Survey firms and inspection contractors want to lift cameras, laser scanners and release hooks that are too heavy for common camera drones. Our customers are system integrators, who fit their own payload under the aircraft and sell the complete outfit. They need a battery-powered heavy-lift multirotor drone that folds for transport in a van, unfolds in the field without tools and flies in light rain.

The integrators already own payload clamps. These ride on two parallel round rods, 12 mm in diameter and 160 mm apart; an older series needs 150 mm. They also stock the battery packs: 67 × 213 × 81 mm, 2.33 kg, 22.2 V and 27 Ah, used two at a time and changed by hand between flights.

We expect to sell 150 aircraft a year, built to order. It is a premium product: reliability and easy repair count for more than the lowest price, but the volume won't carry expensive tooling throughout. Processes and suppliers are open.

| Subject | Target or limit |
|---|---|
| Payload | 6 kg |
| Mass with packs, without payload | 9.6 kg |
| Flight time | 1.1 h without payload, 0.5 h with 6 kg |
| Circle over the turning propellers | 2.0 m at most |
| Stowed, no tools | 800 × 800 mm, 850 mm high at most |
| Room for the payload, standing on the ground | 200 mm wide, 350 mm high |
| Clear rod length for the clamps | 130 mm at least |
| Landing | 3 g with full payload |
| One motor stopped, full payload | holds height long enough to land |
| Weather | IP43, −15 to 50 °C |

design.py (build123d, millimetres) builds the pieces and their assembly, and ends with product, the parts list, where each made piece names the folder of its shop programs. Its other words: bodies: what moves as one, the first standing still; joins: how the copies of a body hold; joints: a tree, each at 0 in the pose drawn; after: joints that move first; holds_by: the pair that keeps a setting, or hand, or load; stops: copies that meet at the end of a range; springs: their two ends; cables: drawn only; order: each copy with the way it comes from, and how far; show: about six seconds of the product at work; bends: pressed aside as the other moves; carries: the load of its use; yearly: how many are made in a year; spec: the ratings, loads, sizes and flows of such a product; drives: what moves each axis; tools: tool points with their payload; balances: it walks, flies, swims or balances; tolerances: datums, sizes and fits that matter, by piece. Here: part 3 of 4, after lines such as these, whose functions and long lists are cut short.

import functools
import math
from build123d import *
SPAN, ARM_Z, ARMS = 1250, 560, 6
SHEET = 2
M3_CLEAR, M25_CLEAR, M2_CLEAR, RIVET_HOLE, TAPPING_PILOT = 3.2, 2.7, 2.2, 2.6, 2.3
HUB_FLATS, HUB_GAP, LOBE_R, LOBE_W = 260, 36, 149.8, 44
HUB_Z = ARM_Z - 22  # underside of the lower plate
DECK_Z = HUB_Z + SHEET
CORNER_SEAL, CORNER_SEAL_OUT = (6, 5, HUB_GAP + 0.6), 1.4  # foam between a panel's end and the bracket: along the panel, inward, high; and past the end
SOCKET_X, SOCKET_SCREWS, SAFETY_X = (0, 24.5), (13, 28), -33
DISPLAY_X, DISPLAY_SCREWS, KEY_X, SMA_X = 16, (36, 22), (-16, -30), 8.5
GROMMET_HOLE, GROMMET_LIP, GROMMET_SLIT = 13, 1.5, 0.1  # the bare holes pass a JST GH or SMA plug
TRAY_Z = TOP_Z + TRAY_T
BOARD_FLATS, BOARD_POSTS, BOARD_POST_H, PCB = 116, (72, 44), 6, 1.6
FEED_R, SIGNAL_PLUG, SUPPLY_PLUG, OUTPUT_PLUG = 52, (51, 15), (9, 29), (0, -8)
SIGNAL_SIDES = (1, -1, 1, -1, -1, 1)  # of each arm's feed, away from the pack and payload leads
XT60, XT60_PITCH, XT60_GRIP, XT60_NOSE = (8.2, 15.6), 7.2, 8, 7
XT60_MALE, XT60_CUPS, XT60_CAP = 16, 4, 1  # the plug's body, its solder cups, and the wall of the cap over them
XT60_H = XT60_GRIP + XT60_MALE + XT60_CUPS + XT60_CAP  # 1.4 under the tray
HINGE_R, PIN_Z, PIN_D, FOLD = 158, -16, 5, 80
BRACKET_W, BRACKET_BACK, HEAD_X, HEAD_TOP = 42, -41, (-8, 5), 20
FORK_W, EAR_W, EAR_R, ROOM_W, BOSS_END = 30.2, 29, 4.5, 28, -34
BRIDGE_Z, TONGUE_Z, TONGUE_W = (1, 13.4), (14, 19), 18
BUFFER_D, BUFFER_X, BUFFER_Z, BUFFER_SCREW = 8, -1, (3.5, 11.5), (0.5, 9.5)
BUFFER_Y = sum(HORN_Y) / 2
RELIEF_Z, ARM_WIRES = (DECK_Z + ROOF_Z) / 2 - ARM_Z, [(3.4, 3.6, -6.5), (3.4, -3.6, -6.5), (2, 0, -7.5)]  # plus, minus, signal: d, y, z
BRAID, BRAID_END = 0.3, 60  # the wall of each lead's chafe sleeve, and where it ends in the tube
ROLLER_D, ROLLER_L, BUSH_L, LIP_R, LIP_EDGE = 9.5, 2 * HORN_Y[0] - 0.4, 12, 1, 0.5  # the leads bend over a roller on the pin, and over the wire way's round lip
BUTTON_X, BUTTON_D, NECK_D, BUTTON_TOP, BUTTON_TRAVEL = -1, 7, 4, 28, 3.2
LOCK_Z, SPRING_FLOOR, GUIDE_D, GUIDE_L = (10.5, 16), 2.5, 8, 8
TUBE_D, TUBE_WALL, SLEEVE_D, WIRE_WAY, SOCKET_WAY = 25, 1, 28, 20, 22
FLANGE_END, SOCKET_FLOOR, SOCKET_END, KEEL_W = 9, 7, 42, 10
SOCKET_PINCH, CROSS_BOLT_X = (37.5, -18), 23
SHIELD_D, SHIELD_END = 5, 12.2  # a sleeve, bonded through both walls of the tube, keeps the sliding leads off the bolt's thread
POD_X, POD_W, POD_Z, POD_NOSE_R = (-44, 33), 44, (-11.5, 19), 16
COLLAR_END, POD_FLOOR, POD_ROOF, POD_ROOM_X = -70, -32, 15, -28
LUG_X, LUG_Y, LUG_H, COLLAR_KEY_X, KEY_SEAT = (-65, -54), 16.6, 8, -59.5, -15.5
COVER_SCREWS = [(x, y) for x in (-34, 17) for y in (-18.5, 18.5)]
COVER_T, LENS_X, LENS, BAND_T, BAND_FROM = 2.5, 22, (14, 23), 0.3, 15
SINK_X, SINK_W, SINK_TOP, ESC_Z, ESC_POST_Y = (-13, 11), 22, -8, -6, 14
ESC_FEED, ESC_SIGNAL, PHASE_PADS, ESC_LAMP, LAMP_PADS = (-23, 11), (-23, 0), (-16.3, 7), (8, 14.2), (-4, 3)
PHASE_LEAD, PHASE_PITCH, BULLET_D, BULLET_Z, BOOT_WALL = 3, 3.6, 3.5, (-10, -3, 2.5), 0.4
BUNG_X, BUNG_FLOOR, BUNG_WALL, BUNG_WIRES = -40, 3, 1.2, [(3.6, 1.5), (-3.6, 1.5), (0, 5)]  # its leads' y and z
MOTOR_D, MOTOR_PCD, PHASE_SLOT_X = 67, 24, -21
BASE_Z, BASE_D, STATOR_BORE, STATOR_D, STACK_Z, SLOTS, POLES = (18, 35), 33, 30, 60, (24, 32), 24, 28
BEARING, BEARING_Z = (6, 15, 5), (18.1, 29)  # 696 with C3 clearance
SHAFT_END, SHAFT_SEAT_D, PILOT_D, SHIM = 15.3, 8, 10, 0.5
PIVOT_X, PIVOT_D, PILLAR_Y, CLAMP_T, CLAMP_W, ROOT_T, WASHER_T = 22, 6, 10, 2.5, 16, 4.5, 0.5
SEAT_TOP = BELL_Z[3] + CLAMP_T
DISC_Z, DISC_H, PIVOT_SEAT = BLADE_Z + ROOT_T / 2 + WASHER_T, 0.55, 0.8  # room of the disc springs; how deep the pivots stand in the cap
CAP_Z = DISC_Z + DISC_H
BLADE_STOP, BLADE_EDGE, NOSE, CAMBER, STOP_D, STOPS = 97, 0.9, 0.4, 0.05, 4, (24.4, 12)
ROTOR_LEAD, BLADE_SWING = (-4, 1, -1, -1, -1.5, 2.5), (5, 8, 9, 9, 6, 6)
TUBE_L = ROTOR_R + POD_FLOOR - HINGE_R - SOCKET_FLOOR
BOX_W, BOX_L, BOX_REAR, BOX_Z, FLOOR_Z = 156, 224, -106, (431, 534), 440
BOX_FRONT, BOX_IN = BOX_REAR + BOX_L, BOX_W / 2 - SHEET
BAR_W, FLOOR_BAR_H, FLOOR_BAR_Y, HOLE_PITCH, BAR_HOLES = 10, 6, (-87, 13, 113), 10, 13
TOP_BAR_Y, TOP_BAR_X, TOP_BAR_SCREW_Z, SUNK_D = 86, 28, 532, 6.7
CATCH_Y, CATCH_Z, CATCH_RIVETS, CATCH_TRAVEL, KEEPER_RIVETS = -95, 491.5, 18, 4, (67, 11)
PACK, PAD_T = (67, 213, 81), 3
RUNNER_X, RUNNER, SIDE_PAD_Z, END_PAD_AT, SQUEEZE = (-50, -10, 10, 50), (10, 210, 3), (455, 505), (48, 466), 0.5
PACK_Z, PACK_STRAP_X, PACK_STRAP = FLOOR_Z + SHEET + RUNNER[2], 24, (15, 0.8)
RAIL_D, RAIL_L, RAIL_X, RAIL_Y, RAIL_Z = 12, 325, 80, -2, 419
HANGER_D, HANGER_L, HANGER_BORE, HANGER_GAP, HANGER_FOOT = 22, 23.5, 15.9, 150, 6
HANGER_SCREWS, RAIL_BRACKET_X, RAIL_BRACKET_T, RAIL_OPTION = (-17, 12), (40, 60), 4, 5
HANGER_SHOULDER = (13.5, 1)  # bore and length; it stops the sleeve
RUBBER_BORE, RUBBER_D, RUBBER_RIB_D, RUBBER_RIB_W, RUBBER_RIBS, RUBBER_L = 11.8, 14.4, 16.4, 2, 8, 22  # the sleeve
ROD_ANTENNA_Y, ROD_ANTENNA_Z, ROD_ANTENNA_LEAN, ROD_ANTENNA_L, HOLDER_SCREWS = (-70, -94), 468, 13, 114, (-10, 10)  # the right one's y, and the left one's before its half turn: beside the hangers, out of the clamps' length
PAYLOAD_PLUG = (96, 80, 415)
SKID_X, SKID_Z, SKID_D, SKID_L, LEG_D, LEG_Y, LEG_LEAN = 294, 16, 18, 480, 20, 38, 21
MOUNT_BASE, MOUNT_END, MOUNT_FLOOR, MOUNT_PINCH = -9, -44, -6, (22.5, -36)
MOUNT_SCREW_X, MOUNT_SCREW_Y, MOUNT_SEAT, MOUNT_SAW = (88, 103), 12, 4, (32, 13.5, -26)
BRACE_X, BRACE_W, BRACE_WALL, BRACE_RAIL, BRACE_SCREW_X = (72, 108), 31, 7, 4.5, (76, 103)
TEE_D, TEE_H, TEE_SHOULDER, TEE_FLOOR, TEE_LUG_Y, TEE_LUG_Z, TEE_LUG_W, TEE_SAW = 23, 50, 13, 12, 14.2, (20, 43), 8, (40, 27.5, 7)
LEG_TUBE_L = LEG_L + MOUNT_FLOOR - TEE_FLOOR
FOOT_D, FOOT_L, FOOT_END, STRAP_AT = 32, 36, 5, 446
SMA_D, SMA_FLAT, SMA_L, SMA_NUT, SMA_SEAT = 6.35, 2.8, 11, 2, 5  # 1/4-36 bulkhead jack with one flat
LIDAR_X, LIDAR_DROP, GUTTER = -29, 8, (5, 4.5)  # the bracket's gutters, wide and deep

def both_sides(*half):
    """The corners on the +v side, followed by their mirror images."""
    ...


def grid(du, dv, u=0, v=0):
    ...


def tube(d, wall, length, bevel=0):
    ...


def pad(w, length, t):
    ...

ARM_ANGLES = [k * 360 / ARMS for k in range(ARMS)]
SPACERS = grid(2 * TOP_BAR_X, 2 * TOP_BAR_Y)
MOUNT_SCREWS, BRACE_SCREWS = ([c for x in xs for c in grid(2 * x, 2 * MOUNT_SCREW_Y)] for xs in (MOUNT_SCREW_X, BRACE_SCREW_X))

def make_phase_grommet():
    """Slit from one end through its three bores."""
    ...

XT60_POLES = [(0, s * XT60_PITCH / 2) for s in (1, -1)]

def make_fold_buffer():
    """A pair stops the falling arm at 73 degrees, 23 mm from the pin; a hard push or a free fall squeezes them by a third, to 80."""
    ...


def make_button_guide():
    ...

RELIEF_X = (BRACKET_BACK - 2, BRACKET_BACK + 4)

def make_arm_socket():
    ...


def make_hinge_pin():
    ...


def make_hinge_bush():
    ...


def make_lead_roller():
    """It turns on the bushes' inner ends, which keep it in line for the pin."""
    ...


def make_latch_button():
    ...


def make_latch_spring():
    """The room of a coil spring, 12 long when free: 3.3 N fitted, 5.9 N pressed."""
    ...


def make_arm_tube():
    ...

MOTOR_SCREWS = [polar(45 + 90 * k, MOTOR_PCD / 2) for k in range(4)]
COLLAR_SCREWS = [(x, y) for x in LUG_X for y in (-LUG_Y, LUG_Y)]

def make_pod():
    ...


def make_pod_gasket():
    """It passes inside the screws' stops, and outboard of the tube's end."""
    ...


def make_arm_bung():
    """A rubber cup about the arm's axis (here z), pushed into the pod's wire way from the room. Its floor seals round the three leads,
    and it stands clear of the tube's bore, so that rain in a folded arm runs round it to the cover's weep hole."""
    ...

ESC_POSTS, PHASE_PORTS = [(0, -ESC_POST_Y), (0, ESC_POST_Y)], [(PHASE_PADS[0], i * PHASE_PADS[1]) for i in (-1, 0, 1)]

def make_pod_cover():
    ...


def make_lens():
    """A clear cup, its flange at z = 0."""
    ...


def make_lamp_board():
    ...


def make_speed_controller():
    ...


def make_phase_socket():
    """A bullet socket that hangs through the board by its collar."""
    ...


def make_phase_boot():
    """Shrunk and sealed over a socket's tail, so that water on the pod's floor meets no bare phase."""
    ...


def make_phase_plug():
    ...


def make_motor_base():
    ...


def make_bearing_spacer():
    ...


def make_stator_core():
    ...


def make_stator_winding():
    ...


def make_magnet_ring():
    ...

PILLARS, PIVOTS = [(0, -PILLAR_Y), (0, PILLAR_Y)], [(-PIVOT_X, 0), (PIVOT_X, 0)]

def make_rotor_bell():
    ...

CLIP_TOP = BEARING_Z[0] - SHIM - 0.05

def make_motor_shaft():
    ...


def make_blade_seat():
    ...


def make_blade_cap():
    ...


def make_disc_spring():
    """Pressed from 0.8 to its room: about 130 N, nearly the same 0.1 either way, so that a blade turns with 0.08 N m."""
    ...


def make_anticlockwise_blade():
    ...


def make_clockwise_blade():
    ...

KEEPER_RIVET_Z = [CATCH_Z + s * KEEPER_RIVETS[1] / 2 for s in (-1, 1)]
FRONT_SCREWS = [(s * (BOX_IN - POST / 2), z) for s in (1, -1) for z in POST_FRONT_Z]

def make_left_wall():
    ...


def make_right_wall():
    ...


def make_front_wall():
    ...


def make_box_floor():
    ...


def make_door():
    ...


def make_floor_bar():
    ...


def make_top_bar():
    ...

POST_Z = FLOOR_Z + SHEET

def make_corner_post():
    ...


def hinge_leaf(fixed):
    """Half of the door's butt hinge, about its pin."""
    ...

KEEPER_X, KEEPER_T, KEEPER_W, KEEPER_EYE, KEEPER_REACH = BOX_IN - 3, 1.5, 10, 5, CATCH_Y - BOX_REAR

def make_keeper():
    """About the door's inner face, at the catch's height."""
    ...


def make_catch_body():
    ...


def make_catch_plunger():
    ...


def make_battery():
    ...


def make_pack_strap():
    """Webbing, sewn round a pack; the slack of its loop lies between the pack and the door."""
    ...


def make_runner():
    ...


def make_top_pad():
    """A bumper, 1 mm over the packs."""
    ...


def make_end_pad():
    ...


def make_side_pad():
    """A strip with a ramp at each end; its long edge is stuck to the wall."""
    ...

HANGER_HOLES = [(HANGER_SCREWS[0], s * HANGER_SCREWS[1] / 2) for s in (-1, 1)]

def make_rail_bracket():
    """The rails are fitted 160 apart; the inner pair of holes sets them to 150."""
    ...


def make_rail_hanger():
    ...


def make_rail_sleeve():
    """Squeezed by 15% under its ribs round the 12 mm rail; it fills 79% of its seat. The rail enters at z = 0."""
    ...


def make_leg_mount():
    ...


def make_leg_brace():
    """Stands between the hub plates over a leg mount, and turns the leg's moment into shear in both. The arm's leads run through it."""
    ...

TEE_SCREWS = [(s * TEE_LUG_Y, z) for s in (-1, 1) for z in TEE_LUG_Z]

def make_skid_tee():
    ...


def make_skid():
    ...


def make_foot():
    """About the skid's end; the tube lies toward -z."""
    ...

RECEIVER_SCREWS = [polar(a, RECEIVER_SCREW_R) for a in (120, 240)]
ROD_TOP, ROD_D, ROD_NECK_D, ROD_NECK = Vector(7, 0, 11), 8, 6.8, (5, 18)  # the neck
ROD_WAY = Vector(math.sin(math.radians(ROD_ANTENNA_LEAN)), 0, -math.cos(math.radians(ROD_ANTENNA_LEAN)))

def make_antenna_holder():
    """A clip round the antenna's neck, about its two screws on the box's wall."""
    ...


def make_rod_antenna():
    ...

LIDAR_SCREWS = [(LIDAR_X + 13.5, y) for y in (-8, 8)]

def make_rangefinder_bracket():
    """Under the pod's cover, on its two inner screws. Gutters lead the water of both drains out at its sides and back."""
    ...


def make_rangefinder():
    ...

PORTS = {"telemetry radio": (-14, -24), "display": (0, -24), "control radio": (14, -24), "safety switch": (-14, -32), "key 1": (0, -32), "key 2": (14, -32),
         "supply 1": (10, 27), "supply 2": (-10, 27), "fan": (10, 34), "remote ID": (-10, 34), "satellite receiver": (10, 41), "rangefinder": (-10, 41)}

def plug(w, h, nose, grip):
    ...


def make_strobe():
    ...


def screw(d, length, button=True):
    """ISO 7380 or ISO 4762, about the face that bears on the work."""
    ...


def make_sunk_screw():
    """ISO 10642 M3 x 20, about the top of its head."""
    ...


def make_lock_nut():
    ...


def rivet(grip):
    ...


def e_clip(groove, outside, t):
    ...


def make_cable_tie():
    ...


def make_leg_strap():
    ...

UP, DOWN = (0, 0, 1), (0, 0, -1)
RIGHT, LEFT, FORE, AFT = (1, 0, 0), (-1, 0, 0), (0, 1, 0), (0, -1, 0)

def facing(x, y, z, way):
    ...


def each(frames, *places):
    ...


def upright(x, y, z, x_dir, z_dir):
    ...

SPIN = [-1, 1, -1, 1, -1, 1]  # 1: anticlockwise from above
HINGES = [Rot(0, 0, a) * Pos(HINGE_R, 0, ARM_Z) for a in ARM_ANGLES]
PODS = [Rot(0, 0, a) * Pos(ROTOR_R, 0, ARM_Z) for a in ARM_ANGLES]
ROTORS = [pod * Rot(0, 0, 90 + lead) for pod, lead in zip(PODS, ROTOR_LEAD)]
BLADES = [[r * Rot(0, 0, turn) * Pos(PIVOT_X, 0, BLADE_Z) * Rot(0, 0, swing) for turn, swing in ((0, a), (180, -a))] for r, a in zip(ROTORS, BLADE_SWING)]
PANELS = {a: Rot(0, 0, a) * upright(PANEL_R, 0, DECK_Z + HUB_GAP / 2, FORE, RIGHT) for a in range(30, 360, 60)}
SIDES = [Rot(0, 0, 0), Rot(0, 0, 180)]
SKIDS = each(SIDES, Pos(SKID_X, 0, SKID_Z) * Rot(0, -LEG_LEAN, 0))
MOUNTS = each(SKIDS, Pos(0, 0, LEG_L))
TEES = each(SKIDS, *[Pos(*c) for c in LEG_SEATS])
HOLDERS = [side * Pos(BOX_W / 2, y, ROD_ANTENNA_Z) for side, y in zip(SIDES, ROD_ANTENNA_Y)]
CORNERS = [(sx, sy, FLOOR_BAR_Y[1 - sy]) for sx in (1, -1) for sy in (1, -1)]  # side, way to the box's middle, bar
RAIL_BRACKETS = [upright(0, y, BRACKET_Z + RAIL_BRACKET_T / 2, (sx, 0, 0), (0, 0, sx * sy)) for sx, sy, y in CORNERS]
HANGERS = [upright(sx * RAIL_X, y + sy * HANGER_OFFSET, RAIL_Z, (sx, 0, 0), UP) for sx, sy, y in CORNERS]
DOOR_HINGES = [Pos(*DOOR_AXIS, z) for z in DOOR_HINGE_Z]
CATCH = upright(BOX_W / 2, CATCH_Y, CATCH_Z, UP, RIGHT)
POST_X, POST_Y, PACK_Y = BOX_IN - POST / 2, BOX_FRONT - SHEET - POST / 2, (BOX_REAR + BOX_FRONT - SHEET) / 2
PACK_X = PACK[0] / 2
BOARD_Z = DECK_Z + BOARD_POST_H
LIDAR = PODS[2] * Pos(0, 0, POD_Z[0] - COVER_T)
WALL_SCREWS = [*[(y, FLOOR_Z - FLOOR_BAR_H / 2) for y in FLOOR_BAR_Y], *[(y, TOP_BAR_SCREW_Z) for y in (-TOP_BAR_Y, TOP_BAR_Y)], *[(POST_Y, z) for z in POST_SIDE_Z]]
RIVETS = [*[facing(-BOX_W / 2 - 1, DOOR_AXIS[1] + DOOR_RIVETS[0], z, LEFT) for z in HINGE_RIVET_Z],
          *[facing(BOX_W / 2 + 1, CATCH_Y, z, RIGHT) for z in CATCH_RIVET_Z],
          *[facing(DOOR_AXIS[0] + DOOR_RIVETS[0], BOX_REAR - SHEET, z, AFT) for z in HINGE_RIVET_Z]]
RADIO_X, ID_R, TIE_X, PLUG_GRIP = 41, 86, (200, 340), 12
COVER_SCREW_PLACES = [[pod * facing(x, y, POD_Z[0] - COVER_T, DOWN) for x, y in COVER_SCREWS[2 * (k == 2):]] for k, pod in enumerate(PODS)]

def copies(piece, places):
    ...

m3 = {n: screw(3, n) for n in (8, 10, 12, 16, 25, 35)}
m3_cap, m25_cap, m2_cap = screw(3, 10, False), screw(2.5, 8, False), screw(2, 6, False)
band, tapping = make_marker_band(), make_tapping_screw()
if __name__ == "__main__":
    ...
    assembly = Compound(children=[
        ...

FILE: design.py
        *copies(make_fold_buffer(), each(HINGES, *[Pos(BUFFER_X, s * BUFFER_Y) for s in (-1, 1)])),  # Fold buffer
        *copies(screw(2.5, 8), each(HINGES, *[facing(BUFFER_SCREW[0], s * BRACKET_W / 2, BUFFER_SCREW[1], (0, s, 0)) for s in (-1, 1)])),  # Buffer screw with thread lock
        *copies(make_button_guide(), each(HINGES, Pos(BUTTON_X, 0, BRIDGE_Z[1] - GUIDE_L))),  # Button guide
        *copies(make_arm_socket(), HINGES),  # Arm socket
        *copies(make_hinge_pin(), each(HINGES, facing(0, -BRACKET_W / 2, PIN_Z, AFT))),  # Hinge pin
        *copies(e_clip(3.2, 7, 0.6), each(HINGES, upright(0, BRACKET_W / 2 + 0.12, PIN_Z, RIGHT, FORE))),  # Pin clip
        *copies(make_hinge_bush(), each(HINGES, facing(0, -EAR_W / 2, PIN_Z, AFT), facing(0, EAR_W / 2, PIN_Z, FORE))),  # Hinge bush
        *copies(make_lead_roller(), each(HINGES, facing(0, -ROLLER_L / 2, PIN_Z, FORE))),  # Lead roller

        *copies(make_latch_button(), each(HINGES, Pos(BUTTON_X, 0))),  # Latch button
        *copies(make_latch_spring(), each(HINGES, Pos(BUTTON_X, 0, SPRING_FLOOR))),  # Latch spring
        *copies(e_clip(2.3, 6, 0.6), each(HINGES, upright(BUTTON_X, 0, BRIDGE_Z[0] - 0.6, LEFT, UP))),  # Button clip
        *copies(m3_cap, each(HINGES, facing(SOCKET_PINCH[0], -KEEL_W / 2, SOCKET_PINCH[1], AFT))),  # Arm pinch screw with thread lock
        *copies(m3[35], each(HINGES, facing(CROSS_BOLT_X, -SLEEVE_D / 2, 0, AFT))),  # Cross bolt
        *copies(make_lock_nut(), each(HINGES, facing(CROSS_BOLT_X, SLEEVE_D / 2, 0, FORE))),  # Cross bolt nut
        *copies(tube(SHIELD_D, (SHIELD_D - M3_CLEAR) / 2, 2 * SHIELD_END), each(HINGES, facing(CROSS_BOLT_X, -SHIELD_END, 0, FORE))),  # Cross bolt sleeve
        *copies(make_arm_tube(), each(HINGES, Pos(SOCKET_FLOOR, 0))),  # Arm tube
        *copies(make_pod(), PODS),  # Pod
        *copies(make_phase_grommet(), each(PODS, Pos(PHASE_SLOT_X, 0, POD_ROOF) * Rot(0, 0, 90))),  # Phase grommet
        *copies(m25_cap, each(PODS, *[facing(x, y, -LUG_H / 2, DOWN) for x, y in COLLAR_SCREWS])),  # Collar screw with thread lock
        *copies(screw(2.5, 4), each(PODS, facing(COLLAR_KEY_X, 0, KEY_SEAT, DOWN))),  # Key screw with thread lock
        *copies(make_arm_bung(), each(PODS, upright(0, 0, 0, FORE, RIGHT))),  # Arm bung
        *copies(make_pod_gasket(), each(PODS, Pos(0, 0, POD_Z[0]))),  # Pod gasket
        *copies(make_pod_cover(), PODS),  # Pod cover
        *copies(screw(2.5, 8), [q for places in COVER_SCREW_PLACES for q in places]),  # Cover screw with thread lock
        *copies(make_lens(), each(PODS, Pos(LENS_X, 0, POD_Z[0]))),  # Lens
        *copies(make_lamp_board(), each(PODS, Pos(LENS_X - 0.5, 0, POD_Z[0] + 1) * Rot(180, 0, 0))),  # Lamp board
        *copies(pad(SINK_X[1] - SINK_X[0] - 2, SINK_W - 2, 1.5), each(PODS, Pos(sum(SINK_X) / 2, 0, SINK_TOP))),  # Thermal pad
        *copies(make_speed_controller(), each(PODS, Pos(0, 0, ESC_Z))),  # Speed controller
        *copies(make_phase_socket(), each(PODS, *[Pos(x, y) for x, y in PHASE_PORTS])),  # Phase socket
        *copies(make_phase_boot(), each(PODS, *[Pos(x, y) for x, y in PHASE_PORTS])),  # Phase boot
        *copies(make_phase_plug(), each(PODS, *[Pos(x, y) for x, y in PHASE_PORTS])),  # Phase plug
        *copies(m2_cap, each(PODS, *[Pos(x, y, ESC_Z + PCB) for x, y in ESC_POSTS])),  # Controller screw with thread lock
        *copies(band, PODS[1:3]),  # Front marker band
        *copies(band, PODS[4:]),  # Rear marker band
        *copies(make_motor_base(), PODS),  # Motor base
        *copies(m3[8], each(PODS, *[facing(x, y, POD_ROOF, DOWN) for x, y in MOTOR_SCREWS])),  # Motor screw with thread lock
        *copies(tube(BEARING[1], 2.8, BEARING[2]), each(PODS, *[Pos(0, 0, z) for z in BEARING_Z])),  # Bearing outer ring
        *copies(tube(8.9, 1.45, BEARING[2]), each(PODS, *[Pos(0, 0, z) for z in BEARING_Z])),  # Bearing inner ring
        *copies(make_bearing_spacer(), each(PODS, Pos(0, 0, BEARING_Z[0] + BEARING[2]))),  # Bearing spacer
        *copies(make_stator_core(), PODS),  # Stator core
        *copies(make_stator_winding(), PODS),  # Stator winding
        *copies(make_magnet_ring(), ROTORS),  # Magnet ring
        *copies(make_rotor_bell(), ROTORS),  # Rotor bell
        *copies(make_motor_shaft(), ROTORS),  # Motor shaft
        *copies(tube(8.5, 1.2, SHIM), each(PODS, Pos(0, 0, BEARING_Z[0] - SHIM))),  # Shaft shim
        *copies(e_clip(5, 11, 0.7), each(PODS, Pos(0, 0, CLIP_TOP - 0.72))),  # Shaft clip
        *copies(make_blade_seat(), ROTORS),  # Blade seat
        *copies(make_blade_cap(), each(ROTORS, Pos(0, 0, CAP_Z))),  # Blade cap
        *copies(tube(13, 3.45, WASHER_T), each(ROTORS, *[Pos(x, y, z) for z in (SEAT_TOP, DISC_Z - WASHER_T) for x, y in PIVOTS])),  # Friction washer
        *copies(make_disc_spring(), each(ROTORS, *[Pos(x, y, DISC_Z) for x, y in PIVOTS])),  # Disc spring
        *copies(make_clockwise_blade(), [q for pair in BLADES[0::2] for q in pair]),  # Clockwise blade
        *copies(make_anticlockwise_blade(), [q for pair in BLADES[1::2] for q in pair]),  # Anticlockwise blade
        *copies(m3[16], each(ROTORS, *[Pos(x, y, CAP_Z + CLAMP_T) for x, y in PILLARS])),  # Hub screw with thread lock
        *copies(m3[10], each(ROTORS, *[Pos(x, y, CAP_Z + CLAMP_T) for x, y in PIVOTS])),  # Pivot screw with thread lock
        LIDAR * make_rangefinder_bracket(),  # Rangefinder bracket-1
        *copies(screw(2.5, 10), [LIDAR * facing(x, y, -2, DOWN) for x, y in COVER_SCREWS[:2]]),  # Rangefinder bracket screw with thread lock
        LIDAR * Pos(0, 0, -LIDAR_DROP) * make_rangefinder(),  # Rangefinder-1
        *copies(tapping, [LIDAR * facing(x, y, -LIDAR_DROP - 2, DOWN) for x, y in LIDAR_SCREWS]),  # Rangefinder screw
        *copies(make_cable_tie(), [HINGES[2] * upright(x, 0, 0, FORE, RIGHT) for x in TIE_X]),  # Cable tie

        *copies(make_top_bar(), [Pos(0, y, HUB_Z - BAR_W) for y in (-TOP_BAR_Y, TOP_BAR_Y)]),  # Top bar
        *copies(make_sunk_screw(), [facing(x, y, HUB_Z - BAR_W, DOWN) for x, y in SPACERS]),  # Top bar screw with thread lock
        *copies(make_floor_bar(), [Pos(0, y, FLOOR_Z - FLOOR_BAR_H) for y in FLOOR_BAR_Y]),  # Floor bar
        Pos(0, 0, FLOOR_Z) * make_box_floor(),  # Box floor-1
        upright(BOX_IN, 0, FLOOR_Z, FORE, RIGHT) * make_right_wall(),  # Right wall-1
        upright(-BOX_W / 2, 0, FLOOR_Z, FORE, RIGHT) * make_left_wall(),  # Left wall-1
        upright(0, BOX_FRONT, POST_Z, RIGHT, AFT) * make_front_wall(),  # Front wall-1
        *copies(make_corner_post(), [Pos(s * POST_X, POST_Y, POST_Z) for s in (1, -1)]),  # Corner post
        *copies(m3[8], [*[facing(s * BOX_W / 2, y, z, (s, 0, 0)) for s in (1, -1) for y, z in WALL_SCREWS], *[facing(x, BOX_FRONT, z, FORE) for x, z in FRONT_SCREWS]]),  # Wall screw with thread lock
        upright(0, BOX_REAR, FLOOR_Z, RIGHT, AFT) * make_door(),  # Door-1
        *copies(hinge_leaf(True), DOOR_HINGES),  # Wall leaf
        *copies(hinge_leaf(False), DOOR_HINGES),  # Door leaf
        Pos(0, BOX_REAR, CATCH_Z) * make_keeper(),  # Keeper-1
        CATCH * make_catch_body(),  # Catch body-1
        CATCH * make_catch_plunger(),  # Catch plunger-1
        *copies(rivet(SHEET + 1), RIVETS),  # Rivet
        *copies(rivet(SHEET + KEEPER_T), [facing(KEEPER_RIVETS[0], BOX_REAR - SHEET, z, AFT) for z in KEEPER_RIVET_Z]),  # Keeper rivet
        upright(0, BOX_REAR - SHEET, FLOOR_Z + 16, UP, AFT) * pad(18, 32, 1),  # Strobe tape-1
        upright(0, BOX_REAR - SHEET - 1, FLOOR_Z + 16, RIGHT, AFT) * make_strobe(),  # Strobe-1
        *copies(make_battery(), [Pos(s * PACK_X, PACK_Y, PACK_Z) for s in (-1, 1)]),  # Battery
        *copies(make_pack_strap(), [Pos(s * PACK_STRAP_X, PACK_Y, PACK_Z) for s in (-1, 1)]),  # Pack strap
        *copies(make_runner(), [Pos(x, BOX_REAR + 1, POST_Z) for x in RUNNER_X]),  # Runner
        *copies(make_top_pad(), [upright(0, y, HUB_Z - BAR_W, RIGHT, DOWN) for y in (-TOP_BAR_Y, TOP_BAR_Y)]),  # Top pad
        *copies(make_end_pad(), [upright(s * END_PAD_AT[0], y, END_PAD_AT[1], RIGHT, way) for y, way in ((BOX_FRONT - SHEET, AFT), (BOX_REAR, FORE)) for s in (-1, 1)]),  # End pad
        *copies(make_side_pad(), each(SIDES, *[upright(BOX_IN, 0, z, FORE, UP) for z in SIDE_PAD_Z])),  # Side pad
        *copies(make_rail_bracket(), RAIL_BRACKETS),  # Rail bracket
        *copies(m3[12], [Pos(sx * x, y, POST_Z) for sx, sy, y in CORNERS for x in RAIL_BRACKET_X]),  # Floor screw with thread lock
        *copies(make_rail_hanger(), HANGERS),  # Rail hanger
        *copies(m3[10], each(HANGERS, *[facing(x, y, HANGER_D / 2 - HANGER_FOOT, DOWN) for x, y in HANGER_HOLES])),  # Hanger screw with thread lock
        *copies(make_rail_sleeve(), each(HANGERS, facing(0, HANGER_SHOULDER[1] + RUBBER_L - HANGER_L / 2, 0, AFT))),  # Rail sleeve
        *copies(tube(RAIL_D, 1, RAIL_L, 0.6), [facing(s * RAIL_X, RAIL_Y - RAIL_L / 2, RAIL_Z, FORE) for s in (1, -1)]),  # Payload rail
        *copies(plug(*XT60, XT60_NOSE, 9), [Pos(s * PAYLOAD_PLUG[0], *PAYLOAD_PLUG[1:]) * Rot(0, 0, 90) for s in (1, -1)]),  # Payload plug
        *copies(make_antenna_holder(), HOLDERS),  # Antenna holder
        *copies(tapping, each(HOLDERS, *[facing(-SHEET, y, 0, LEFT) for y in HOLDER_SCREWS])),  # Holder screw
        *copies(make_rod_antenna(), each(HOLDERS, Plane(ROD_TOP, z_dir=ROD_WAY).location)),  # Rod antenna

        *copies(make_leg_mount(), MOUNTS),  # Leg mount
        *copies(make_leg_brace(), each(SIDES, Pos(0, 0, DECK_Z))),  # Leg brace
        *copies(m3[12], [facing(x, y, HUB_Z - MOUNT_SEAT, DOWN) for x, y in MOUNT_SCREWS]),  # Mount screw with thread lock
        *copies(screw(3, 8, False), each(MOUNTS, *[facing(4, s * MOUNT_PINCH[0], MOUNT_PINCH[1], RIGHT) for s in (-1, 1)])),  # Leg pinch screw with thread lock
        *copies(tube(LEG_D, TUBE_WALL, LEG_TUBE_L), each(TEES, Pos(0, 0, TEE_FLOOR))),  # Leg tube
        TEES[2] * Pos(0, 0, STRAP_AT) * make_leg_strap(),  # Leg strap-1
        *copies(make_skid_tee(), TEES),  # Skid tee
        *copies(m25_cap, each(TEES, *[facing(TEE_LUG_W / 2, y, z, RIGHT) for y, z in TEE_SCREWS])),  # Tee screw with thread lock
        *copies(make_skid(), SKIDS),  # Skid
        *copies(m3[25], each(TEES, Pos(0, 0, TEE_FLOOR))),  # Skid screw with thread lock
        *copies(make_foot(), each(SKIDS, facing(0, -SKID_L / 2, 0, AFT), facing(0, SKID_L / 2, 0, FORE))),  # Foot
    ])


# ---------------------------------------------------------------- product
def at(place, x=0, y=0, z=0):
    return [round(v, 3) for v in (place * Pos(x, y, z)).position]


def way(place, x, y, z):
    return [round(b - a, 6) for a, b in zip(place.position, (place * Pos(x, y, z)).position)]


def names(piece, count, group=0):
    """The copies of a piece that belong to the group-th arm, leg or corner."""
    return [f"{piece}-{group * count + i + 1}" for i in range(count)]


def locked(piece, count, group=0):
    return names(f"{piece} screw with thread lock", count, group)


def made(material, finish, **more):
    return {"material": material, "finish": finish, **more}


def bought(what, finish, material, grams, **more):
    return {"bought": what, "finish": finish, "material": material, "grams": grams, **more}


def tapped(d, pitch, places, start, end, male=False):
    return [{"male": male, "d": d, "pitch": pitch, "from": [x, y, start], "to": [x, y, end]} for x, y in places]


CARBON, BLACK, DARK, BRIGHT, ORANGE = "#26272a plastic", "#141416 plastic", "black anodised", "stainless steel", "#f0a018 plastic"
LAMINATE, ALLOY, STRONG_ALLOY, STAINLESS = "phenolic laminate", "aluminium 6061-T6", "aluminium 7075-T6", "stainless steel 420"
MOTOR = "frameless outrunner motor 6008, 24 slots, 28 poles, 260 rpm/V, 22.2 V 800 W, sensorless"
GROUND = "centreless ground to 0/-0.05"
DOOR_HINGE, PLUNGER = "stainless butt hinge 25 x 23", "flanged spring plunger 4 mm with knob"
MADE = {
    **{n: made(LAMINATE, CARBON) for n in ("Lower plate", "Upper plate", "Plain panel", "Antenna panel", "Power panel", "Display panel", "Antenna plate", "Mast foot",
                                           "Box floor", "Left wall", "Right wall", "Front wall", "Door")},
    **{n: made(ALLOY, DARK) for n in ("Hinge bracket", "Pod", "Pod cover", "Motor base", "Bearing spacer", "Leg mount", "Leg brace", "Skid tee", "Top bar",
                                      "Floor bar", "Corner post", "Rail bracket", "Rail hanger", "Mast post", "Mast cap")},
    **{n: made(STRONG_ALLOY, DARK) for n in ("Arm socket", "Rotor bell", "Blade seat", "Blade cap")},
    **{n: made(STAINLESS, BRIGHT) for n in ("Hinge pin", "Latch button", "Motor shaft")},
    **{n: made("PA6-GF30", "#232325 plastic") for n in ("Clockwise blade", "Anticlockwise blade")},
    **{n: made("PA12", BLACK) for n in ("Antenna holder", "Rangefinder bracket", "Strain relief")},
    **{n: made("foam", "dark grey foam") for n in ("Autopilot pad", "Canopy gasket", "Top pad", "End pad", "Side pad")},
    **{n: made("rubber EPDM", "black rubber") for n in ("Foot", "Rail sleeve", "Arm bung")}, "Pod gasket": made("silicone", "black rubber"),
    **{n: made("FR4", "green") for n in ("Power board", "Speed controller")}, "Lamp board": made("FR4", "white"),
    "Latch spring": made("stainless spring steel 301", BRIGHT), "Keeper": made("stainless steel 304", BRIGHT), "Avionics tray": made("aluminium 5052-H32", DARK),
    "Canopy": made("ASA", "#2c2f33 plastic"), "Lens": made("PC", "clear"), "Display window": made("PC", "clear"),
    "Front marker band": made("PET", "#e8202c plastic", folder="marker_band"), "Rear marker band": made("PET", "#18d048 plastic", folder="marker_band"),
}
STANDARD = {
    "Canopy screw with nylon patch": "ISO7380 M3x10", "Tray screw with nylon patch": "ISO7380 M3x8", "Display screw with nylon patch": "ISO4762 M2x6",
    "Receiver screw with nylon patch": "ISO7380 M2.5x6", "Cross bolt": "ISO7380 M3x35", "Cross bolt nut": "ISO10511 M3", "Board nut": "ISO10511 M3",
    "Rangefinder screw": "TAPPING 2.9x9.5", "Holder screw": "TAPPING 2.9x9.5", "Pin clip": "DIN6799 3.2", "Button clip": "DIN6799 2.3", "Shaft clip": "DIN6799 5", "Rivet": "RIVET 2.5x3",
    "Keeper rivet": "RIVET 2.5x3.5", "Mast dowel": "ISO2338 2x6",
    "Bearing outer ring": "BEARING 696", "Bearing inner ring": "BEARING 696",
    **{f"{n} screw with thread lock": what for n, what in {
        "Board": "ISO7380 M3x16", "Socket": "ISO7380 M2.5x6", "Rangefinder bracket": "ISO7380 M2.5x10",
        "Buffer": "ISO7380 M2.5x8", "Fan": "ISO7380 M2.5x12", "Mast foot": "ISO7380 M3x10", "Skid": "ISO7380 M3x25",
        "Plate": "ISO7380 M3x8", "Mast": "ISO7380 M3x8", "Motor": "ISO7380 M3x8", "Wall": "ISO7380 M3x8", "Pivot": "ISO7380 M3x10", "Hanger": "ISO7380 M3x10",
        "Floor": "ISO7380 M3x12", "Mount": "ISO7380 M3x12", "Hub": "ISO7380 M3x16", "Top bar": "ISO10642 M3x20", "Key": "ISO7380 M2.5x4", "Cover": "ISO7380 M2.5x8",
        "Arm pinch": "ISO4762 M3x10", "Leg pinch": "ISO4762 M3x8", "Collar": "ISO4762 M2.5x8", "Tee": "ISO4762 M2.5x8", "Controller": "ISO4762 M2x6"}.items()},
}
PLAIN_STEEL = ("Cover screw with thread lock", "Socket screw with thread lock", "Cross bolt", "Plate screw with thread lock", "Cross bolt nut", "Pin clip", "Button clip", "Shaft clip", "Board nut",
               "Buffer screw with thread lock", "Mast foot screw with thread lock", "Mast dowel")
UNITS = {
    "Arm tube": bought(f"carbon fibre tube 25 x 23, {GROUND}, {TUBE_L:g} long, cross-drilled", CARBON, "carbon fibre", 46),
    "Leg tube": bought(f"carbon fibre tube 20 x 18, {GROUND}, {LEG_TUBE_L:.0f} long", CARBON, "carbon fibre", 50),
    "Skid": bought(f"carbon fibre tube 18 x 16, {GROUND}, 480 long, cross-drilled and chamfered", CARBON, "carbon fibre", 40),
    "Payload rail": bought("carbon fibre tube 12 x 10, 325 long, chamfered", CARBON, "carbon fibre", 17),
    "Mast": bought("carbon fibre rod 5, 121 long", CARBON, "carbon fibre", 4),
    "Hub spacer": bought("hexagon spacer M3 x 36, tapped", DARK, ALLOY, 2, threads=tapped(3, 0.5, [(0, 0)], 0, HUB_GAP)),
    "Board spacer": bought(f"insulating hexagon spacer M3 x {BOARD_POST_H} with brass thread", BLACK, "PA6-GF30", 0.5, threads=tapped(3, 0.5, [(0, 0)], 0, BOARD_POST_H)),
    **{f"{n} grommet": bought(f"slit sealing rubber grommet {GROMMET_HOLE} x 2 for {leads}", "black rubber", "rubber EPDM", 1) for n, leads in
       {"Aerial": "one lead of 1.4", "Payload": "two leads of 2.6", "Harness": "four leads of 1.4 to 3", "Mast": "one lead of 3"}.items()},
    "Tray grommet": bought(f"slit rubber grommet 8 x {GROMMET_HOLE} x 1.5", "black rubber", "rubber EPDM", 0.7),
    "Phase grommet": bought("slit oval sealing rubber grommet 14 x 6 x 4 for three leads of 3", "black rubber", "rubber EPDM", 0.4),
    "Corner seal": bought(f"self-adhesive sponge EPDM wedge seal 6 x 5, cut to {CORNER_SEAL[2]:g}", "dark grey foam", "foam", 0.15),
    "Gasket stop": bought("nylon spacer washer 3.2 x 6 x 1", BLACK, "PA6", 0.03),
    "Cross bolt sleeve": bought(f"nylon spacer sleeve 5 x 3.2, cut to {2 * SHIELD_END:g}", BLACK, "PA6", 0.3),
    "Fold buffer": bought("polyurethane rubber buffer 8 x 8, 90 Shore A", "black rubber", "TPU", 0.5),
    "Button guide": bought("plain bush 7 x 8 x 8", "#3a3a3a plastic", "acetal (POM)", 0.1),
    "Runner": bought("self-adhesive nylon glide strip 10 x 3, 210 long, one end bevelled", BLACK, "PA6", 7),
    "Pack strap": bought("webbing pull strap 15 wide with finger loop", "black fabric", "fabric", 7, flexible=True),
    "Thermal tape": bought("double-sided thermal tape 26 x 50 x 0.5, 1.5 W/mK", "grey rubber", "acrylic", 1.2),
    "Fan": bought("axial fan 25 x 25 x 10, 5 V 0.4 W", BLACK, "PBT-GF30", 7),
    "Feed socket": bought("XT60 board socket 30 A, 60 A peak", ORANGE, "PA6", 3.5),
    "Feed plug": bought("XT60 plug with side-entry insulating cap, 30 A, 60 A peak", ORANGE, "PA6", 4.5),
    "Phase socket": bought("3.5 mm bullet socket for boards, 50 A", "brass", "brass C360", 0.5),
    "Phase plug": bought("3.5 mm bullet plug with insulating sleeve, 50 A", BLACK, "brass C360", 0.8),
    "Phase boot": bought("adhesive-lined heat-shrink end cap 4.4 x 4", BLACK, "HDPE", 0.04),
    "Hinge bush": bought(f"flanged plain bush 5 x 6 x {BUSH_L}", "#3a3a3a plastic", "acetal (POM)", 0.2),
    "Lead roller": bought(f"nylon spacer sleeve {ROLLER_D:g} x 6.3, cut to {ROLLER_L:g}", BLACK, "PA6", 0.6),
    "Shaft shim": bought("shim washer 6 x 8.5 x 0.5", BRIGHT, "stainless steel 304", 0.1),
    "Friction washer": bought("PTFE washer 6 x 13 x 0.5", "#d8d8d4 plastic", "PTFE", 0.1),
    "Disc spring": bought("stainless disc spring DIN 2093 C 12.5 x 6.2 x 0.35, 0.8 high when free", BRIGHT, "stainless spring steel 301", 0.25, flexible=True),
    "Thermal pad": bought("adhesive thermal pad 22 x 20 x 1.5, 6 W/mK", "grey rubber", "silicone", 1),
    "Radio tape": bought("double-sided foam tape 18 x 32 x 1", "dark grey foam", "foam", 0.2),
    "Strobe tape": bought("double-sided foam tape 18 x 32 x 1", "dark grey foam", "foam", 0.2),
    "Cable tie": bought("cable tie 3 x 140, black, for outdoors", BLACK, "PA6", 0.4, flexible=True),
    "Mast tie": bought("cable tie 2.5 x 100, black, for outdoors", BLACK, "PA6", 0.2, flexible=True),
    "Leg strap": bought("hook-and-loop strap 8 x 100", "black fabric", "fabric", 1, flexible=True),
    "Stator core": bought(MOTOR, "blackened steel", "electrical steel M270-35A", 70),
    "Stator winding": bought(MOTOR, "#c0642a paint", "copper", 42),
    "Magnet ring": bought(MOTOR, "#18191b paint", "steel", 42),
    "Wall leaf": bought(DOOR_HINGE, BRIGHT, "stainless steel 304", 3), "Door leaf": bought(DOOR_HINGE, BRIGHT, "stainless steel 304", 3),
    "Catch body": bought(PLUNGER, BRIGHT, "stainless steel 304", 3), "Catch plunger": bought(PLUNGER, BRIGHT, "stainless steel 304", 5),
    "Battery": bought("lithium-ion battery pack 6S 22.2 V 27 Ah, 80 A lasting and 135 A for 10 s, with short-circuit protection and thermistor", "#30343c plastic", "lithium-ion cells", 2333),
    "Power socket": bought("XT90 panel socket 90 A, 180 A peak", ORANGE, "PA6", 11, threads=tapped(2.5, 0.45, grid(*SOCKET_SCREWS), 0, -4.5)),
    "Battery plug": bought("XT90 anti-spark elbow plug 90 A, 180 A peak", ORANGE, "PA6", 8),
    "Payload plug": bought("XT60 plug 30 A", ORANGE, "PA6", 4),
    "Autopilot": bought("cube autopilot on carrier board with IMU, compass and 1090 MHz receiver, 5 V 2.5 W", "#e0661c plastic", "ABS", 73),
    "Telemetry radio": bought("telemetry radio 915 MHz, 5 V 1 W", BLACK, "ABS", 22),
    "Control radio": bought("control and video radio 2.4 GHz, 5 V 3 W", BLACK, "ABS", 38),
    "Remote ID module": bought("remote identification module, 5 V 0.3 W", BLACK, "ABS", 8),
    "Satellite receiver": bought("GNSS receiver with compass, 5 V 0.5 W", BLACK, "ASA", 40, threads=tapped(2.5, 0.45, RECEIVER_SCREWS, 0, 5)),
    "Rangefinder": bought("laser rangefinder 40 m, 5 V 0.7 W", BLACK, "PC", 22),
    "Status display": bought("OLED display module 30 x 16, 5 V 0.2 W", BLACK, "PC", 7, threads=tapped(2, 0.4, grid(*DISPLAY_SCREWS), 0, -6)),
    **{n: bought("miniature push button M7, 5 V 50 mA", BLACK, "PA6", 2, threads=tapped(7, 0.75, [(0, 0)], -SHEET, 3, True)) for n in ("Safety switch", "Display key")},
    "Switch nut": bought("panel nut M7 x 0.75", BRIGHT, "brass C360", 0.7, threads=tapped(7, 0.75, [(0, 0)], 0, 1.8)),
    "Strobe": bought("self-contained rechargeable strobe light", "#ecdcdc plastic", "PC", 13),
    "Antenna jack": bought("SMA bulkhead jack with flat", "brass", "brass C360", 3, threads=tapped(SMA_D, 0.706, [(0, 0)], 0, SMA_L, True)),
    "Jack nut": bought("panel nut 1/4-36 with captive toothed washer", "brass", "brass C360", 0.5, threads=tapped(SMA_D, 0.706, [(0, 0)], 0, SMA_NUT)),
    "Stub antenna": bought("SMA stub antenna 2.4 GHz", BLACK, "TPU", 4, threads=tapped(SMA_D, 0.706, [(0, 0)], 0, SMA_SEAT)),
    "Whip antenna": bought("SMA elbow whip antenna 915 MHz", BLACK, "TPU", 9, threads=tapped(SMA_D, 0.706, [(0, 0)], 0, SMA_SEAT)),
    "Rod antenna": bought("rod antenna 2.4 GHz with lead", BLACK, "ASA", 8),
}


def blade(k, i):
    return f"{'Anticlockwise' if SPIN[k] > 0 else 'Clockwise'} blade-{k // 2 * 2 + i + 1}"


def cover_screws(k):
    before = sum(len(places) for places in COVER_SCREW_PLACES[:k])
    return [f"Cover screw with thread lock-{before + i + 1}" for i in range(len(COVER_SCREW_PLACES[k]))]


BANDS = {1: "Front marker band-1", 2: "Front marker band-2", 4: "Rear marker band-1", 5: "Rear marker band-2"}
RANGEFINDER = ["Rangefinder bracket-1", *locked("Rangefinder bracket", 2), "Rangefinder-1", *names("Rangefinder screw", 2), *names("Cable tie", len(TIE_X))]


def put(copies, source=None, travel=30, **more):
    return {"put": [copies] if isinstance(copies, str) else copies, **({"from": list(source), "travel": travel} if source else {}), **more}


def group(name, *steps):
    return {"group": name, "steps": list(steps)}

def arm(k):
    """Bodies, joins, joints, stops and steps of one arm with its motor and propeller."""
    n, hinge, pod = k + 1, HINGES[k], PODS[k]
    out, inward, side, other = way(hinge, *RIGHT), way(hinge, *LEFT), way(hinge, *FORE), way(hinge, *AFT)

    def one(*pieces):
        return [f"{p}-{n}" for p in pieces]

    def joined(a, b, how):
        return [f"{a}-{n}", f"{b}-{n}", how]

    outer, inner, bushes, washers = names("Bearing outer ring", 2, k), names("Bearing inner ring", 2, k), names("Hinge bush", 2, k), names("Friction washer", 4, k)
    springs, buffers, reliefs = names("Disc spring", 2, k), names("Fold buffer", 2, k), names("Strain relief", 2, k)
    sockets, plugs, boots = names("Phase socket", 3, k), names("Phase plug", 3, k), names("Phase boot", 3, k)
    band = [BANDS[k]] if k in BANDS else []
    bodies = {
        f"arm {n}": [*one("Arm socket", "Cross bolt", "Cross bolt nut", "Cross bolt sleeve", "Arm tube", "Pod", "Phase grommet", "Pod cover", "Lens", "Lamp board", "Thermal pad", "Speed controller",
                          "Lead roller", "Arm bung", "Pod gasket", "Motor base", "Bearing spacer", "Stator core", "Stator winding"),
                     *bushes, *outer, *sockets, *plugs, *boots, *band, *cover_screws(k), *locked("Arm pinch", 1, k),
                     *locked("Collar", 4, k), *locked("Key", 1, k), *locked("Controller", 2, k), *locked("Motor", 4, k), *(RANGEFINDER if k == 2 else [])],
        f"button {n}": one("Latch button", "Button clip"),
        f"rotor {n}": [*one("Rotor bell", "Magnet ring", "Motor shaft", "Shaft shim", "Shaft clip", "Blade seat", "Blade cap"), *inner, *washers, *springs,
                       *locked("Hub", 2, k), *locked("Pivot", 2, k)],
        f"blade {n}a": [blade(k, 0)], f"blade {n}b": [blade(k, 1)]}
    joins = [joined("Arm tube", "Arm socket", "clamp"), joined("Arm tube", "Pod", "clamp"), joined("Lens", "Pod cover", "glue"), joined("Lamp board", "Lens", "glue"),
             joined("Thermal pad", "Pod cover", "glue"), joined("Stator core", "Motor base", "glue"), joined("Magnet ring", "Rotor bell", "glue"),
             joined("Motor shaft", "Rotor bell", "press"), joined("Shaft clip", "Motor shaft", "snap"), joined("Button clip", "Latch button", "snap"),
             joined("Pin clip", "Hinge pin", "snap"), joined("Phase grommet", "Pod", "snap"), joined("Button guide", "Hinge bracket", "press"),
             joined("Cross bolt sleeve", "Arm tube", "glue"), joined("Feed plug", "Feed socket", "press"), [f"Feed socket-{n}", "Power board-1", "solder"],
             joined("Arm bung", "Pod", "press"), *[[b, s, "press"] for b, s in zip(boots, sockets)],
             *[[s, f"Speed controller-{n}", "solder"] for s in sockets], *[[p, s, "press"] for p, s in zip(plugs, sockets)],
             *[[b, f"Arm socket-{n}", "press"] for b in bushes], *[[b, f"Motor base-{n}", "press"] for b in outer],
             *[[b, f"Motor shaft-{n}", "press"] for b in inner], *[[b, f"Pod-{n}", "glue"] for b in band]]
    joints = [
        {"name": f"latch {n}", "type": "slide", "on": "frame", "moves": f"button {n}", "at": at(hinge, BUTTON_X, 0, LOCK_Z[0]), "axis": DOWN, "range": [0, BUTTON_TRAVEL]},
        {"name": f"fold {n}", "type": "hinge", "on": "frame", "moves": f"arm {n}", "at": at(hinge, z=PIN_Z), "axis": side, "range": [0, FOLD],  # the rails and legs allow no more
         "after": {f"latch {n}": BUTTON_TRAVEL}, "holds_by": one("Latch button", "Arm socket")},
        {"name": f"rotor {n}", "type": "hinge", "on": f"arm {n}", "moves": f"rotor {n}", "at": at(pod, z=BEARING_Z[1]), "axis": [0, 0, SPIN[k]]},
        *[{"name": f"blade {n}{'ab'[i]}", "type": "hinge", "on": f"rotor {n}", "moves": f"blade {n}{'ab'[i]}", "at": at(BLADES[k][i]), "axis": [0, 0, 1 - 2 * i],
           "range": [-BLADE_STOP - BLADE_SWING[k], BLADE_STOP - BLADE_SWING[k]], "holds_by": [washers[3 - i], blade(k, i)]} for i in (0, 1)]]
    stops = [{"joint": f"fold {n}", "at": 0, "between": one("Arm socket", "Hinge bracket")}, {"joint": f"fold {n}", "at": FOLD, "between": [f"Arm socket-{n}", buffers[0]]},
             {"joint": f"latch {n}", "at": 0, "between": one("Button clip", "Hinge bracket")},
             {"joint": f"latch {n}", "at": BUTTON_TRAVEL, "between": one("Latch button", "Hinge bracket")},
             *[{"joint": f"blade {n}{'ab'[i]}", "at": s * BLADE_STOP - BLADE_SWING[k], "between": [blade(k, i), f"Blade seat-{n}"]} for i in (0, 1) for s in (-1, 1)]]
    steps = [
        group(f"bell {n}", put(one("Rotor bell")), put(one("Motor shaft"), UP, 35), put(one("Magnet ring"), DOWN)),
        # A tube through the open bore backs the upper inner ring while the shaft goes in. The lower bearing is then pressed by both rings, with base and shaft backed.
        group(f"motor {n}", put(one("Motor base")), put([outer[1], inner[1]], DOWN), put(one("Stator core", "Stator winding"), UP), put(f"@bell {n}", UP),
              put(one("Bearing spacer"), DOWN), put([outer[0], inner[0]], DOWN), put(one("Shaft shim"), DOWN, 10), put(one("Shaft clip"), out, 45)),
        # The feed and lamp leads are soldered to the controller on the bench, and bung and chafe sleeves are threaded on;
        # the feed plug and the signal plug's housing go on when the leads are drawn through the arm.
        group(f"controller {n}", put(one("Speed controller")), put(sockets, UP, 10), put(boots, DOWN, 10)),
        group(f"cover {n}", put(one("Pod cover")), put(one("Lens"), UP, 15), put(one("Lamp board"), UP, 15), put(one("Thermal pad"), UP, 10),
              put(f"@controller {n}", UP, 15), put(locked("Controller", 2, k), UP, 12), put(one("Pod gasket"), UP, 25)),
        group(f"bracket {n}", put(one("Hinge bracket")), put(one("Button guide"), UP, 20), put(buffers, DOWN, 40), put(locked("Buffer", 2, k)[0], other, 15),
              put(locked("Buffer", 2, k)[1], side, 15)),
        # The button and the tongue's ramp get PTFE grease.
        group(f"root {n}", put(one("Arm socket")), put(one("Lead roller"), inward, 40), put(bushes[0], other, 15), put(bushes[1], side, 15), put(f"@bracket {n}", inward, 45),
              put(one("Hinge pin"), other, 50), put(one("Pin clip"), out, 15), put(one("Latch spring"), UP), put(one("Latch button"), UP, 35), put(one("Button clip"), inward, 50)),
        # The bullet plugs stay on the motor's leads: they pass the bare slot one by one, and the slit grommet follows from inside.
        group(f"arm {n}", put(one("Pod")), put(f"@motor {n}", UP, 15), put(locked("Motor", 4, k), DOWN, 45), put(one("Phase grommet"), DOWN, 45), put(one("Arm tube"), inward, 45),
              put(locked("Key", 1, k), DOWN, 10), put(locked("Collar", 4, k), DOWN, 20), put(one("Arm bung"), path=[way(pod, 14, 0, 0), [0, 0, -40]]),
              put(plugs, DOWN, 25), put(f"@cover {n}", DOWN, 25), put(cover_screws(k), DOWN, 15),
              *[put(b, out) for b in band], put(one("Cross bolt sleeve"), other, 30), put(f"@root {n}", inward, 45), put(one("Cross bolt"), other, 45), put(one("Cross bolt nut"), side, 15),
              put(locked("Arm pinch", 1, k), other, 25), put(reliefs[0], UP, 25), put(reliefs[1], DOWN, 25)),
        put(f"@arm {n}", UP, 50), put(locked("Plate", 4, k), DOWN, 15)]
    # Blades are weighed and paired within 0.05 g, and each rotor is balanced with its pair.
    propeller = [put(one("Blade seat"), UP, 15), put(washers[:2], UP, 15), put([blade(k, 0), blade(k, 1)], UP, 25), put(washers[2:], UP, 15), put(springs, UP, 15),
                 put(one("Blade cap"), UP, 15), put([*locked("Hub", 2, k), *locked("Pivot", 2, k)], UP, 25)]
    return {"bodies": bodies, "joins": joins, "joints": joints, "stops": stops, "steps": steps, "propeller": propeller, "bends": [[b, f"Arm socket-{n}"] for b in buffers]}


ARM_PARTS = [arm(k) for k in range(ARMS)]


def of_arms(what):
    return [item for parts in ARM_PARTS for item in parts[what]]


def leg_steps(k):
    up, out = way(SKIDS[k], *UP), way(SKIDS[k], *RIGHT)
    fore, aft, down = way(SKIDS[k], *FORE), way(SKIDS[k], *AFT), [-v for v in up]
    tees, feet = names("Skid tee", 2, k), names("Foot", 2, k)
    # The tees are bonded on with epoxy, in line, and screwed at once.
    return [group(f"leg {k + 1}", put(f"Skid-{k + 1}"), put(tees[1], aft, 300), put(tees[0], aft, 230), put(locked("Skid", 2, k), up, 70),
                  put(feet[0], aft, 40), put(feet[1], fore, 40), put(names("Leg tube", 2, k), up, 45), put(locked("Tee", 8, k), out, 20)),
            put(f"@leg {k + 1}", down, 45), put(locked("Leg pinch", 2, k), out, 25)]


def panel_steps(angle, name, *fittings):
    """Each fitting: its copies, and 1 if they come from outside or -1 from inside."""
    fittings = (*fittings, (names("Corner seal", 2, list(PANELS).index(angle)), -1))
    return [group(f"panel {angle}", put(name), *[put(copies, way(PANELS[angle], 0, 0, side), 25) for copies, side in fittings]), put(f"@panel {angle}", UP, 45)]


def bolted(inside, outside, screws):
    """Pieces on both sides of the lower plate, and at once the screws that join them."""
    return [put(inside, UP, 20), put(outside, DOWN, 20), put(screws, DOWN, 50)]


PANEL_NAMES = ["Antenna panel-1", "Plain panel-1", "Antenna panel-2", "Plain panel-2", "Power panel-1", "Display panel-1"]
LOW_SEALS = ["Aerial grommet-1", "Payload grommet-1", "Harness grommet-1"]
OVER_THE_HUB = [[0, 0, 100], [-30, 0, 0], [0, 0, 100]]  # past the mast's antenna
ORDER = [
    put("Lower plate-1"), put(names("Board spacer", 4), UP, 15), put(locked("Board", 4), DOWN, 20),
    # The leads to the pack sockets and the payload plugs are soldered to the board on the bench, before it is varnished.
    group("power board", put("Power board-1"), put(names("Feed socket", ARMS), UP, 10)),
    put("@power board", UP, 15), put(names("Board nut", 4), UP, 15), put("Radio tape-1", UP, 15), put("Remote ID module-1", UP, 20),
    put(names("Hub spacer", 4, 1), UP, 20), put(names("Tray screw with nylon patch", 4), DOWN, 15),
    *[step for k in (0, 1) for step in bolted(f"Leg brace-{k + 1}", f"Leg mount-{k + 1}", [s for s, (x, _) in zip(locked("Mount", 8), MOUNT_SCREWS) if (x < 0) == k])],
    *[step for k in (0, 1) for step in bolted(names("Hub spacer", 4)[k::2], f"Top bar-{k + 1}", locked("Top bar", 4)[k::2])], put(names("Top pad", 2), DOWN, 10),
    *of_arms("steps"),
    # The panels are bonded into the lower plate's grooves and slots with black structural polyurethane, and a jig holds them square until it has set.
    # Sockets, jacks and switches are bedded in it too.
    *panel_steps(90, "Plain panel-1"), *panel_steps(210, "Plain panel-2"),
    *panel_steps(30, "Antenna panel-1", (["Antenna jack-1"], -1), (["Jack nut-1"], 1), (["Stub antenna-1"], 1)),
    *panel_steps(150, "Antenna panel-2", (["Antenna jack-2"], -1), (["Jack nut-2"], 1), (["Whip antenna-1"], 1)),
    *panel_steps(270, "Power panel-1", ([*names("Power socket", 2), "Safety switch-1"], -1), ([*locked("Socket", 8), "Switch nut-1"], 1)),
    *panel_steps(330, "Display panel-1", (["Status display-1", *names("Display key", 2)], -1), ([*names("Display screw with nylon patch", 4), "Switch nut-2", "Switch nut-3", "Display window-1"], 1)),
    # The upper plate goes on with a bead in each groove, and its slots are filled flush. It stays on: the arms slide out, and the hatch reaches the rest.
    put("Upper plate-1", UP, 100), put(locked("Plate", 54)[24:], UP, 15),
    put(names("Feed plug", ARMS), UP, 40),
    # The rod is bonded in a jig that holds both dowels in line.
    group("mast", put("Mast-1"), put("Mast post-1", DOWN, 20), put("Mast cap-1", UP, 20), put("Mast dowel-1", DOWN, 10), put("Mast dowel-2", UP, 10),
          put("Antenna plate-1", UP, 10), put(locked("Mast", 1, 1), UP, 15), put("Satellite receiver-1", UP, 10), put(names("Receiver screw with nylon patch", 2), DOWN, 15),
          put("Mast foot-1", DOWN, 10), put(locked("Mast", 1), DOWN, 15)),
    put("@mast", UP, 20), *[put(c, path=[[0, 0, 50], [0, s * 40, 0], [0, 0, 150]]) for c, s in zip(locked("Mast foot", 2), (-1, 1))],
    group("floor", put("Box floor-1"), put(names("Floor bar", 3), DOWN, 10), put(names("Rail bracket", 4), DOWN, 10), put(locked("Floor", 8), UP, 20), put(names("Runner", 4), UP, 10)),
    group("right side", put("Right wall-1"), put(["Catch body-1", "Catch plunger-1"], RIGHT, 15), put(["Rivet-5", "Rivet-6"], RIGHT, 15), put("Antenna holder-1", RIGHT, 15),
          put(names("Holder screw", 2), LEFT, 15), put(names("Side pad", 2), LEFT, 15)),
    group("door", put("Door-1"), put("Keeper-1", FORE, 15), put(names("Keeper rivet", 2), AFT, 15), put(names("End pad", 2, 1), FORE, 15), put("Strobe tape-1", AFT, 10), put("Strobe-1", AFT, 15)),
    group("left side", put("Left wall-1"), put([*names("Wall leaf", 2), *names("Door leaf", 2)], AFT, 20), put(names("Rivet", 4), LEFT, 15), put("Antenna holder-2", LEFT, 15),
          put(names("Holder screw", 2, 1), RIGHT, 15), put(names("Side pad", 2, 1), RIGHT, 15)),
    group("box", put("@floor"), put(names("Corner post", 2), UP, 10), put("Front wall-1", FORE, 10), put(locked("Wall", 18)[14:], FORE, 15), put(names("End pad", 2), AFT, 15),
          put("@right side", RIGHT, 30), put("@left side", LEFT, 30), put([locked("Wall", 7)[i] for i in (0, 1, 2, 5, 6)], RIGHT, 15),
          put([locked("Wall", 7, 1)[i] for i in (0, 1, 2, 5, 6)], LEFT, 15)),
    put("@box", DOWN, 60), put(locked("Wall", 7)[3:5], RIGHT, 15), put(locked("Wall", 7, 1)[3:5], LEFT, 15),
    # The rails are pushed in wet with alcohol, which dries off.
    *[step for k in (0, 1) for step in (
        group(f"rail {k + 1}", put(names("Rail hanger", 2, k)), put(names("Rail sleeve", 2, k), way(HANGERS[2 * k], *FORE)), put(f"Payload rail-{k + 1}", way(HANGERS[2 * k], *FORE), 300)),
        put(f"@rail {k + 1}", DOWN, 30))],
    put(locked("Hanger", 8), DOWN, 25), *[put(f"Rod antenna-{k + 1}", way(HOLDERS[k], -ROD_WAY.Z, 0, ROD_WAY.X), 15) for k in (0, 1)], put(names("Payload plug", 2), DOWN, 20),
    *leg_steps(0), *leg_steps(1),
    put("Rangefinder bracket-1", DOWN, 10), put(locked("Rangefinder bracket", 2), DOWN, 20), put("Rangefinder-1", DOWN, 10), put(names("Rangefinder screw", 2), DOWN, 15),
    # The leads of mast, rod antennas and rangefinder go in through the bare holes with their plugs on, and the slit grommets are clipped round them.
    # Then the tray goes on, the leads are drawn up through it in the same way and plugged in, and the canopy shuts the hub.
    put(LOW_SEALS, DOWN, 10), put("Mast grommet-1", UP, 10), put([*names("Cable tie", len(TIE_X)), *names("Mast tie", 2), "Leg strap-1"], in_place="tied"),
    group("tray", put("Avionics tray-1"), put(["Autopilot pad-1", *names("Thermal tape", 2)], UP, 10),
          put(["Autopilot-1", "Telemetry radio-1", "Control radio-1", "Fan-1"], UP, 40), put(locked("Fan", 2), UP, 20)),
    put("@tray", UP, 190), put(names("Tray screw with nylon patch", 4, 1), UP, 15), put(names("Tray grommet", 4), UP, 45),
    put("Canopy gasket-1", path=OVER_THE_HUB), put(names("Gasket stop", 4), UP, 10), put("Canopy-1", path=OVER_THE_HUB), put(names("Canopy screw with nylon patch", 4), UP, 50),
    *of_arms("propeller"),
    *[step for n in (1, 2) for step in (group(f"pack {n}", put(f"Battery-{n}"), put(f"Pack strap-{n}", in_place="tied")), put(f"@pack {n}", AFT, 230))],
    put("@door", AFT, 30, aside={"Catch plunger-1": [CATCH_TRAVEL, 0, 0]}),
    put([f"Rivet-{i}" for i in range(7, 11)], AFT, 15), put(names("Battery plug", 2), AFT, 25),
]

WORLD, RED, WIRE, GREY, BRAIDED = Location(), "red rubber", "black rubber", "grey rubber", "black fabric"


def cable(d, finish, *points):
    """Points: (body, frame, place, direction or None); a point without a direction follows its neighbours."""
    spots = [Vector(*at(frame, *place)) for _, frame, place, _ in points]
    through = []
    for i, (body, frame, _, heading) in enumerate(points):
        ahead = Vector(*way(frame, *heading)) if heading else (spots[i + 1] - spots[i]).normalized() + (spots[i] - spots[i - 1]).normalized()
        through.append([body, list(spots[i]), [round(v, 3) for v in ahead.normalized()]])
    return {"d": d, "finish": finish, "through": through}


def on(body, frame, *points):
    return [(body, frame, p[:3], p[3] if len(p) > 3 else None) for p in points]


def fixed(*points):
    return on("frame", WORLD, *points)


BOARD_TOP, ESC_TOP, PILOT_TOP = BOARD_Z + PCB, ESC_Z + PCB, TRAY_Z + PAD_T + 12
SLACK = [(100 + 42 * i, 7.5 * (-1) ** i) for i in range(7)]  # waves in the tube: 21 mm of slack, of which folding takes 13 at most


def phase_lead(i):
    """With a loop under the pod's roof, which lets the cover hang down while the plugs go in."""
    y, lane, z = PHASE_PITCH * i, 11.2 - 3.1 * i, 11.2
    return [(PHASE_SLOT_X, y, STACK_Z[0] - 2.7, DOWN), (PHASE_SLOT_X, y, POD_ROOF, DOWN), (-13.5, 0.85 * y - 0.15 * lane, z, (1, -0.3, 0)), (2, -lane, z, RIGHT), (2 + lane, 0, z, FORE),
            (2, lane, z, LEFT), (-5, lane, z, LEFT), (*PHASE_PORTS[1 - i], BULLET_Z[2], DOWN)]


def arm_cables(k):
    body, hub, pod, board, t = f"arm {k + 1}", Rot(0, 0, ARM_ANGLES[k]), PODS[k], [], SIGNAL_SIDES[k] * SIGNAL_PLUG[1]
    starts = [*[[(FEED_R + XT60[0] / 2 - 0.3, y, BOARD_TOP + XT60_H - XT60_CAP - XT60_CUPS / 2, RIGHT), (BRACE_X[0] + 8, y, 563)] for _, y in XT60_POLES],
              [(SIGNAL_PLUG[0], t, BOARD_TOP, UP), (SIGNAL_PLUG[0] + 6, 0.75 * t, 560), (BRACE_X[0] + 4, 0, 557, RIGHT)]]
    for (d, y, z), finish, start, bore, (ex, ey) in zip(ARM_WIRES, (RED, WIRE, GREY), starts, BUNG_WIRES, (*both_sides(ESC_FEED), ESC_SIGNAL)):
        over_roller = [*on("frame", HINGES[k], (RELIEF_X[1], y, RELIEF_Z, RIGHT), (HEAD_X[0], y, z, RIGHT)),
                       *on(body, HINGES[k], *[(x, y, z, RIGHT) for x in (0, SOCKET_FLOOR, BRAID_END)])]
        board.append(cable(d, finish, *on("frame", hub, *start), *on("frame", HINGES[k], (RELIEF_X[0], y, RELIEF_Z, RIGHT)), *over_roller,
                           *on(body, HINGES[k], *[(u, y, w, RIGHT) for u, w in SLACK]),
                           *on(body, pod, *[(x, *bore, RIGHT) for x in (BUNG_X, BUNG_X + BUNG_FLOOR)], (ex, ey, ESC_TOP, DOWN))))
        board.append(cable(d + 2 * BRAID, BRAIDED, *over_roller))  # its chafe sleeve of braided PET, heat-shrunk on at both ends
    phases = [cable(PHASE_LEAD, WIRE, *on(body, pod, *phase_lead(i))) for i in (-1, 0, 1)]
    lamp = [cable(0.9, finish, *on(body, pod, (ESC_LAMP[0], s * ESC_LAMP[1], ESC_Z, DOWN), (14, s * 11.5, ESC_Z - 2), (LENS_X - 0.5 + LAMP_PADS[0], s * LAMP_PADS[1], POD_Z[0] + 1, DOWN)))
            for s, finish in ((1, RED), (-1, WIRE))]
    return board + phases + lamp


def into_port(port, dx=0):
    x, y = PORTS[port]
    return fixed((x + dx, y, PILOT_TOP + 4, DOWN), (x + dx, y, PILOT_TOP, DOWN))
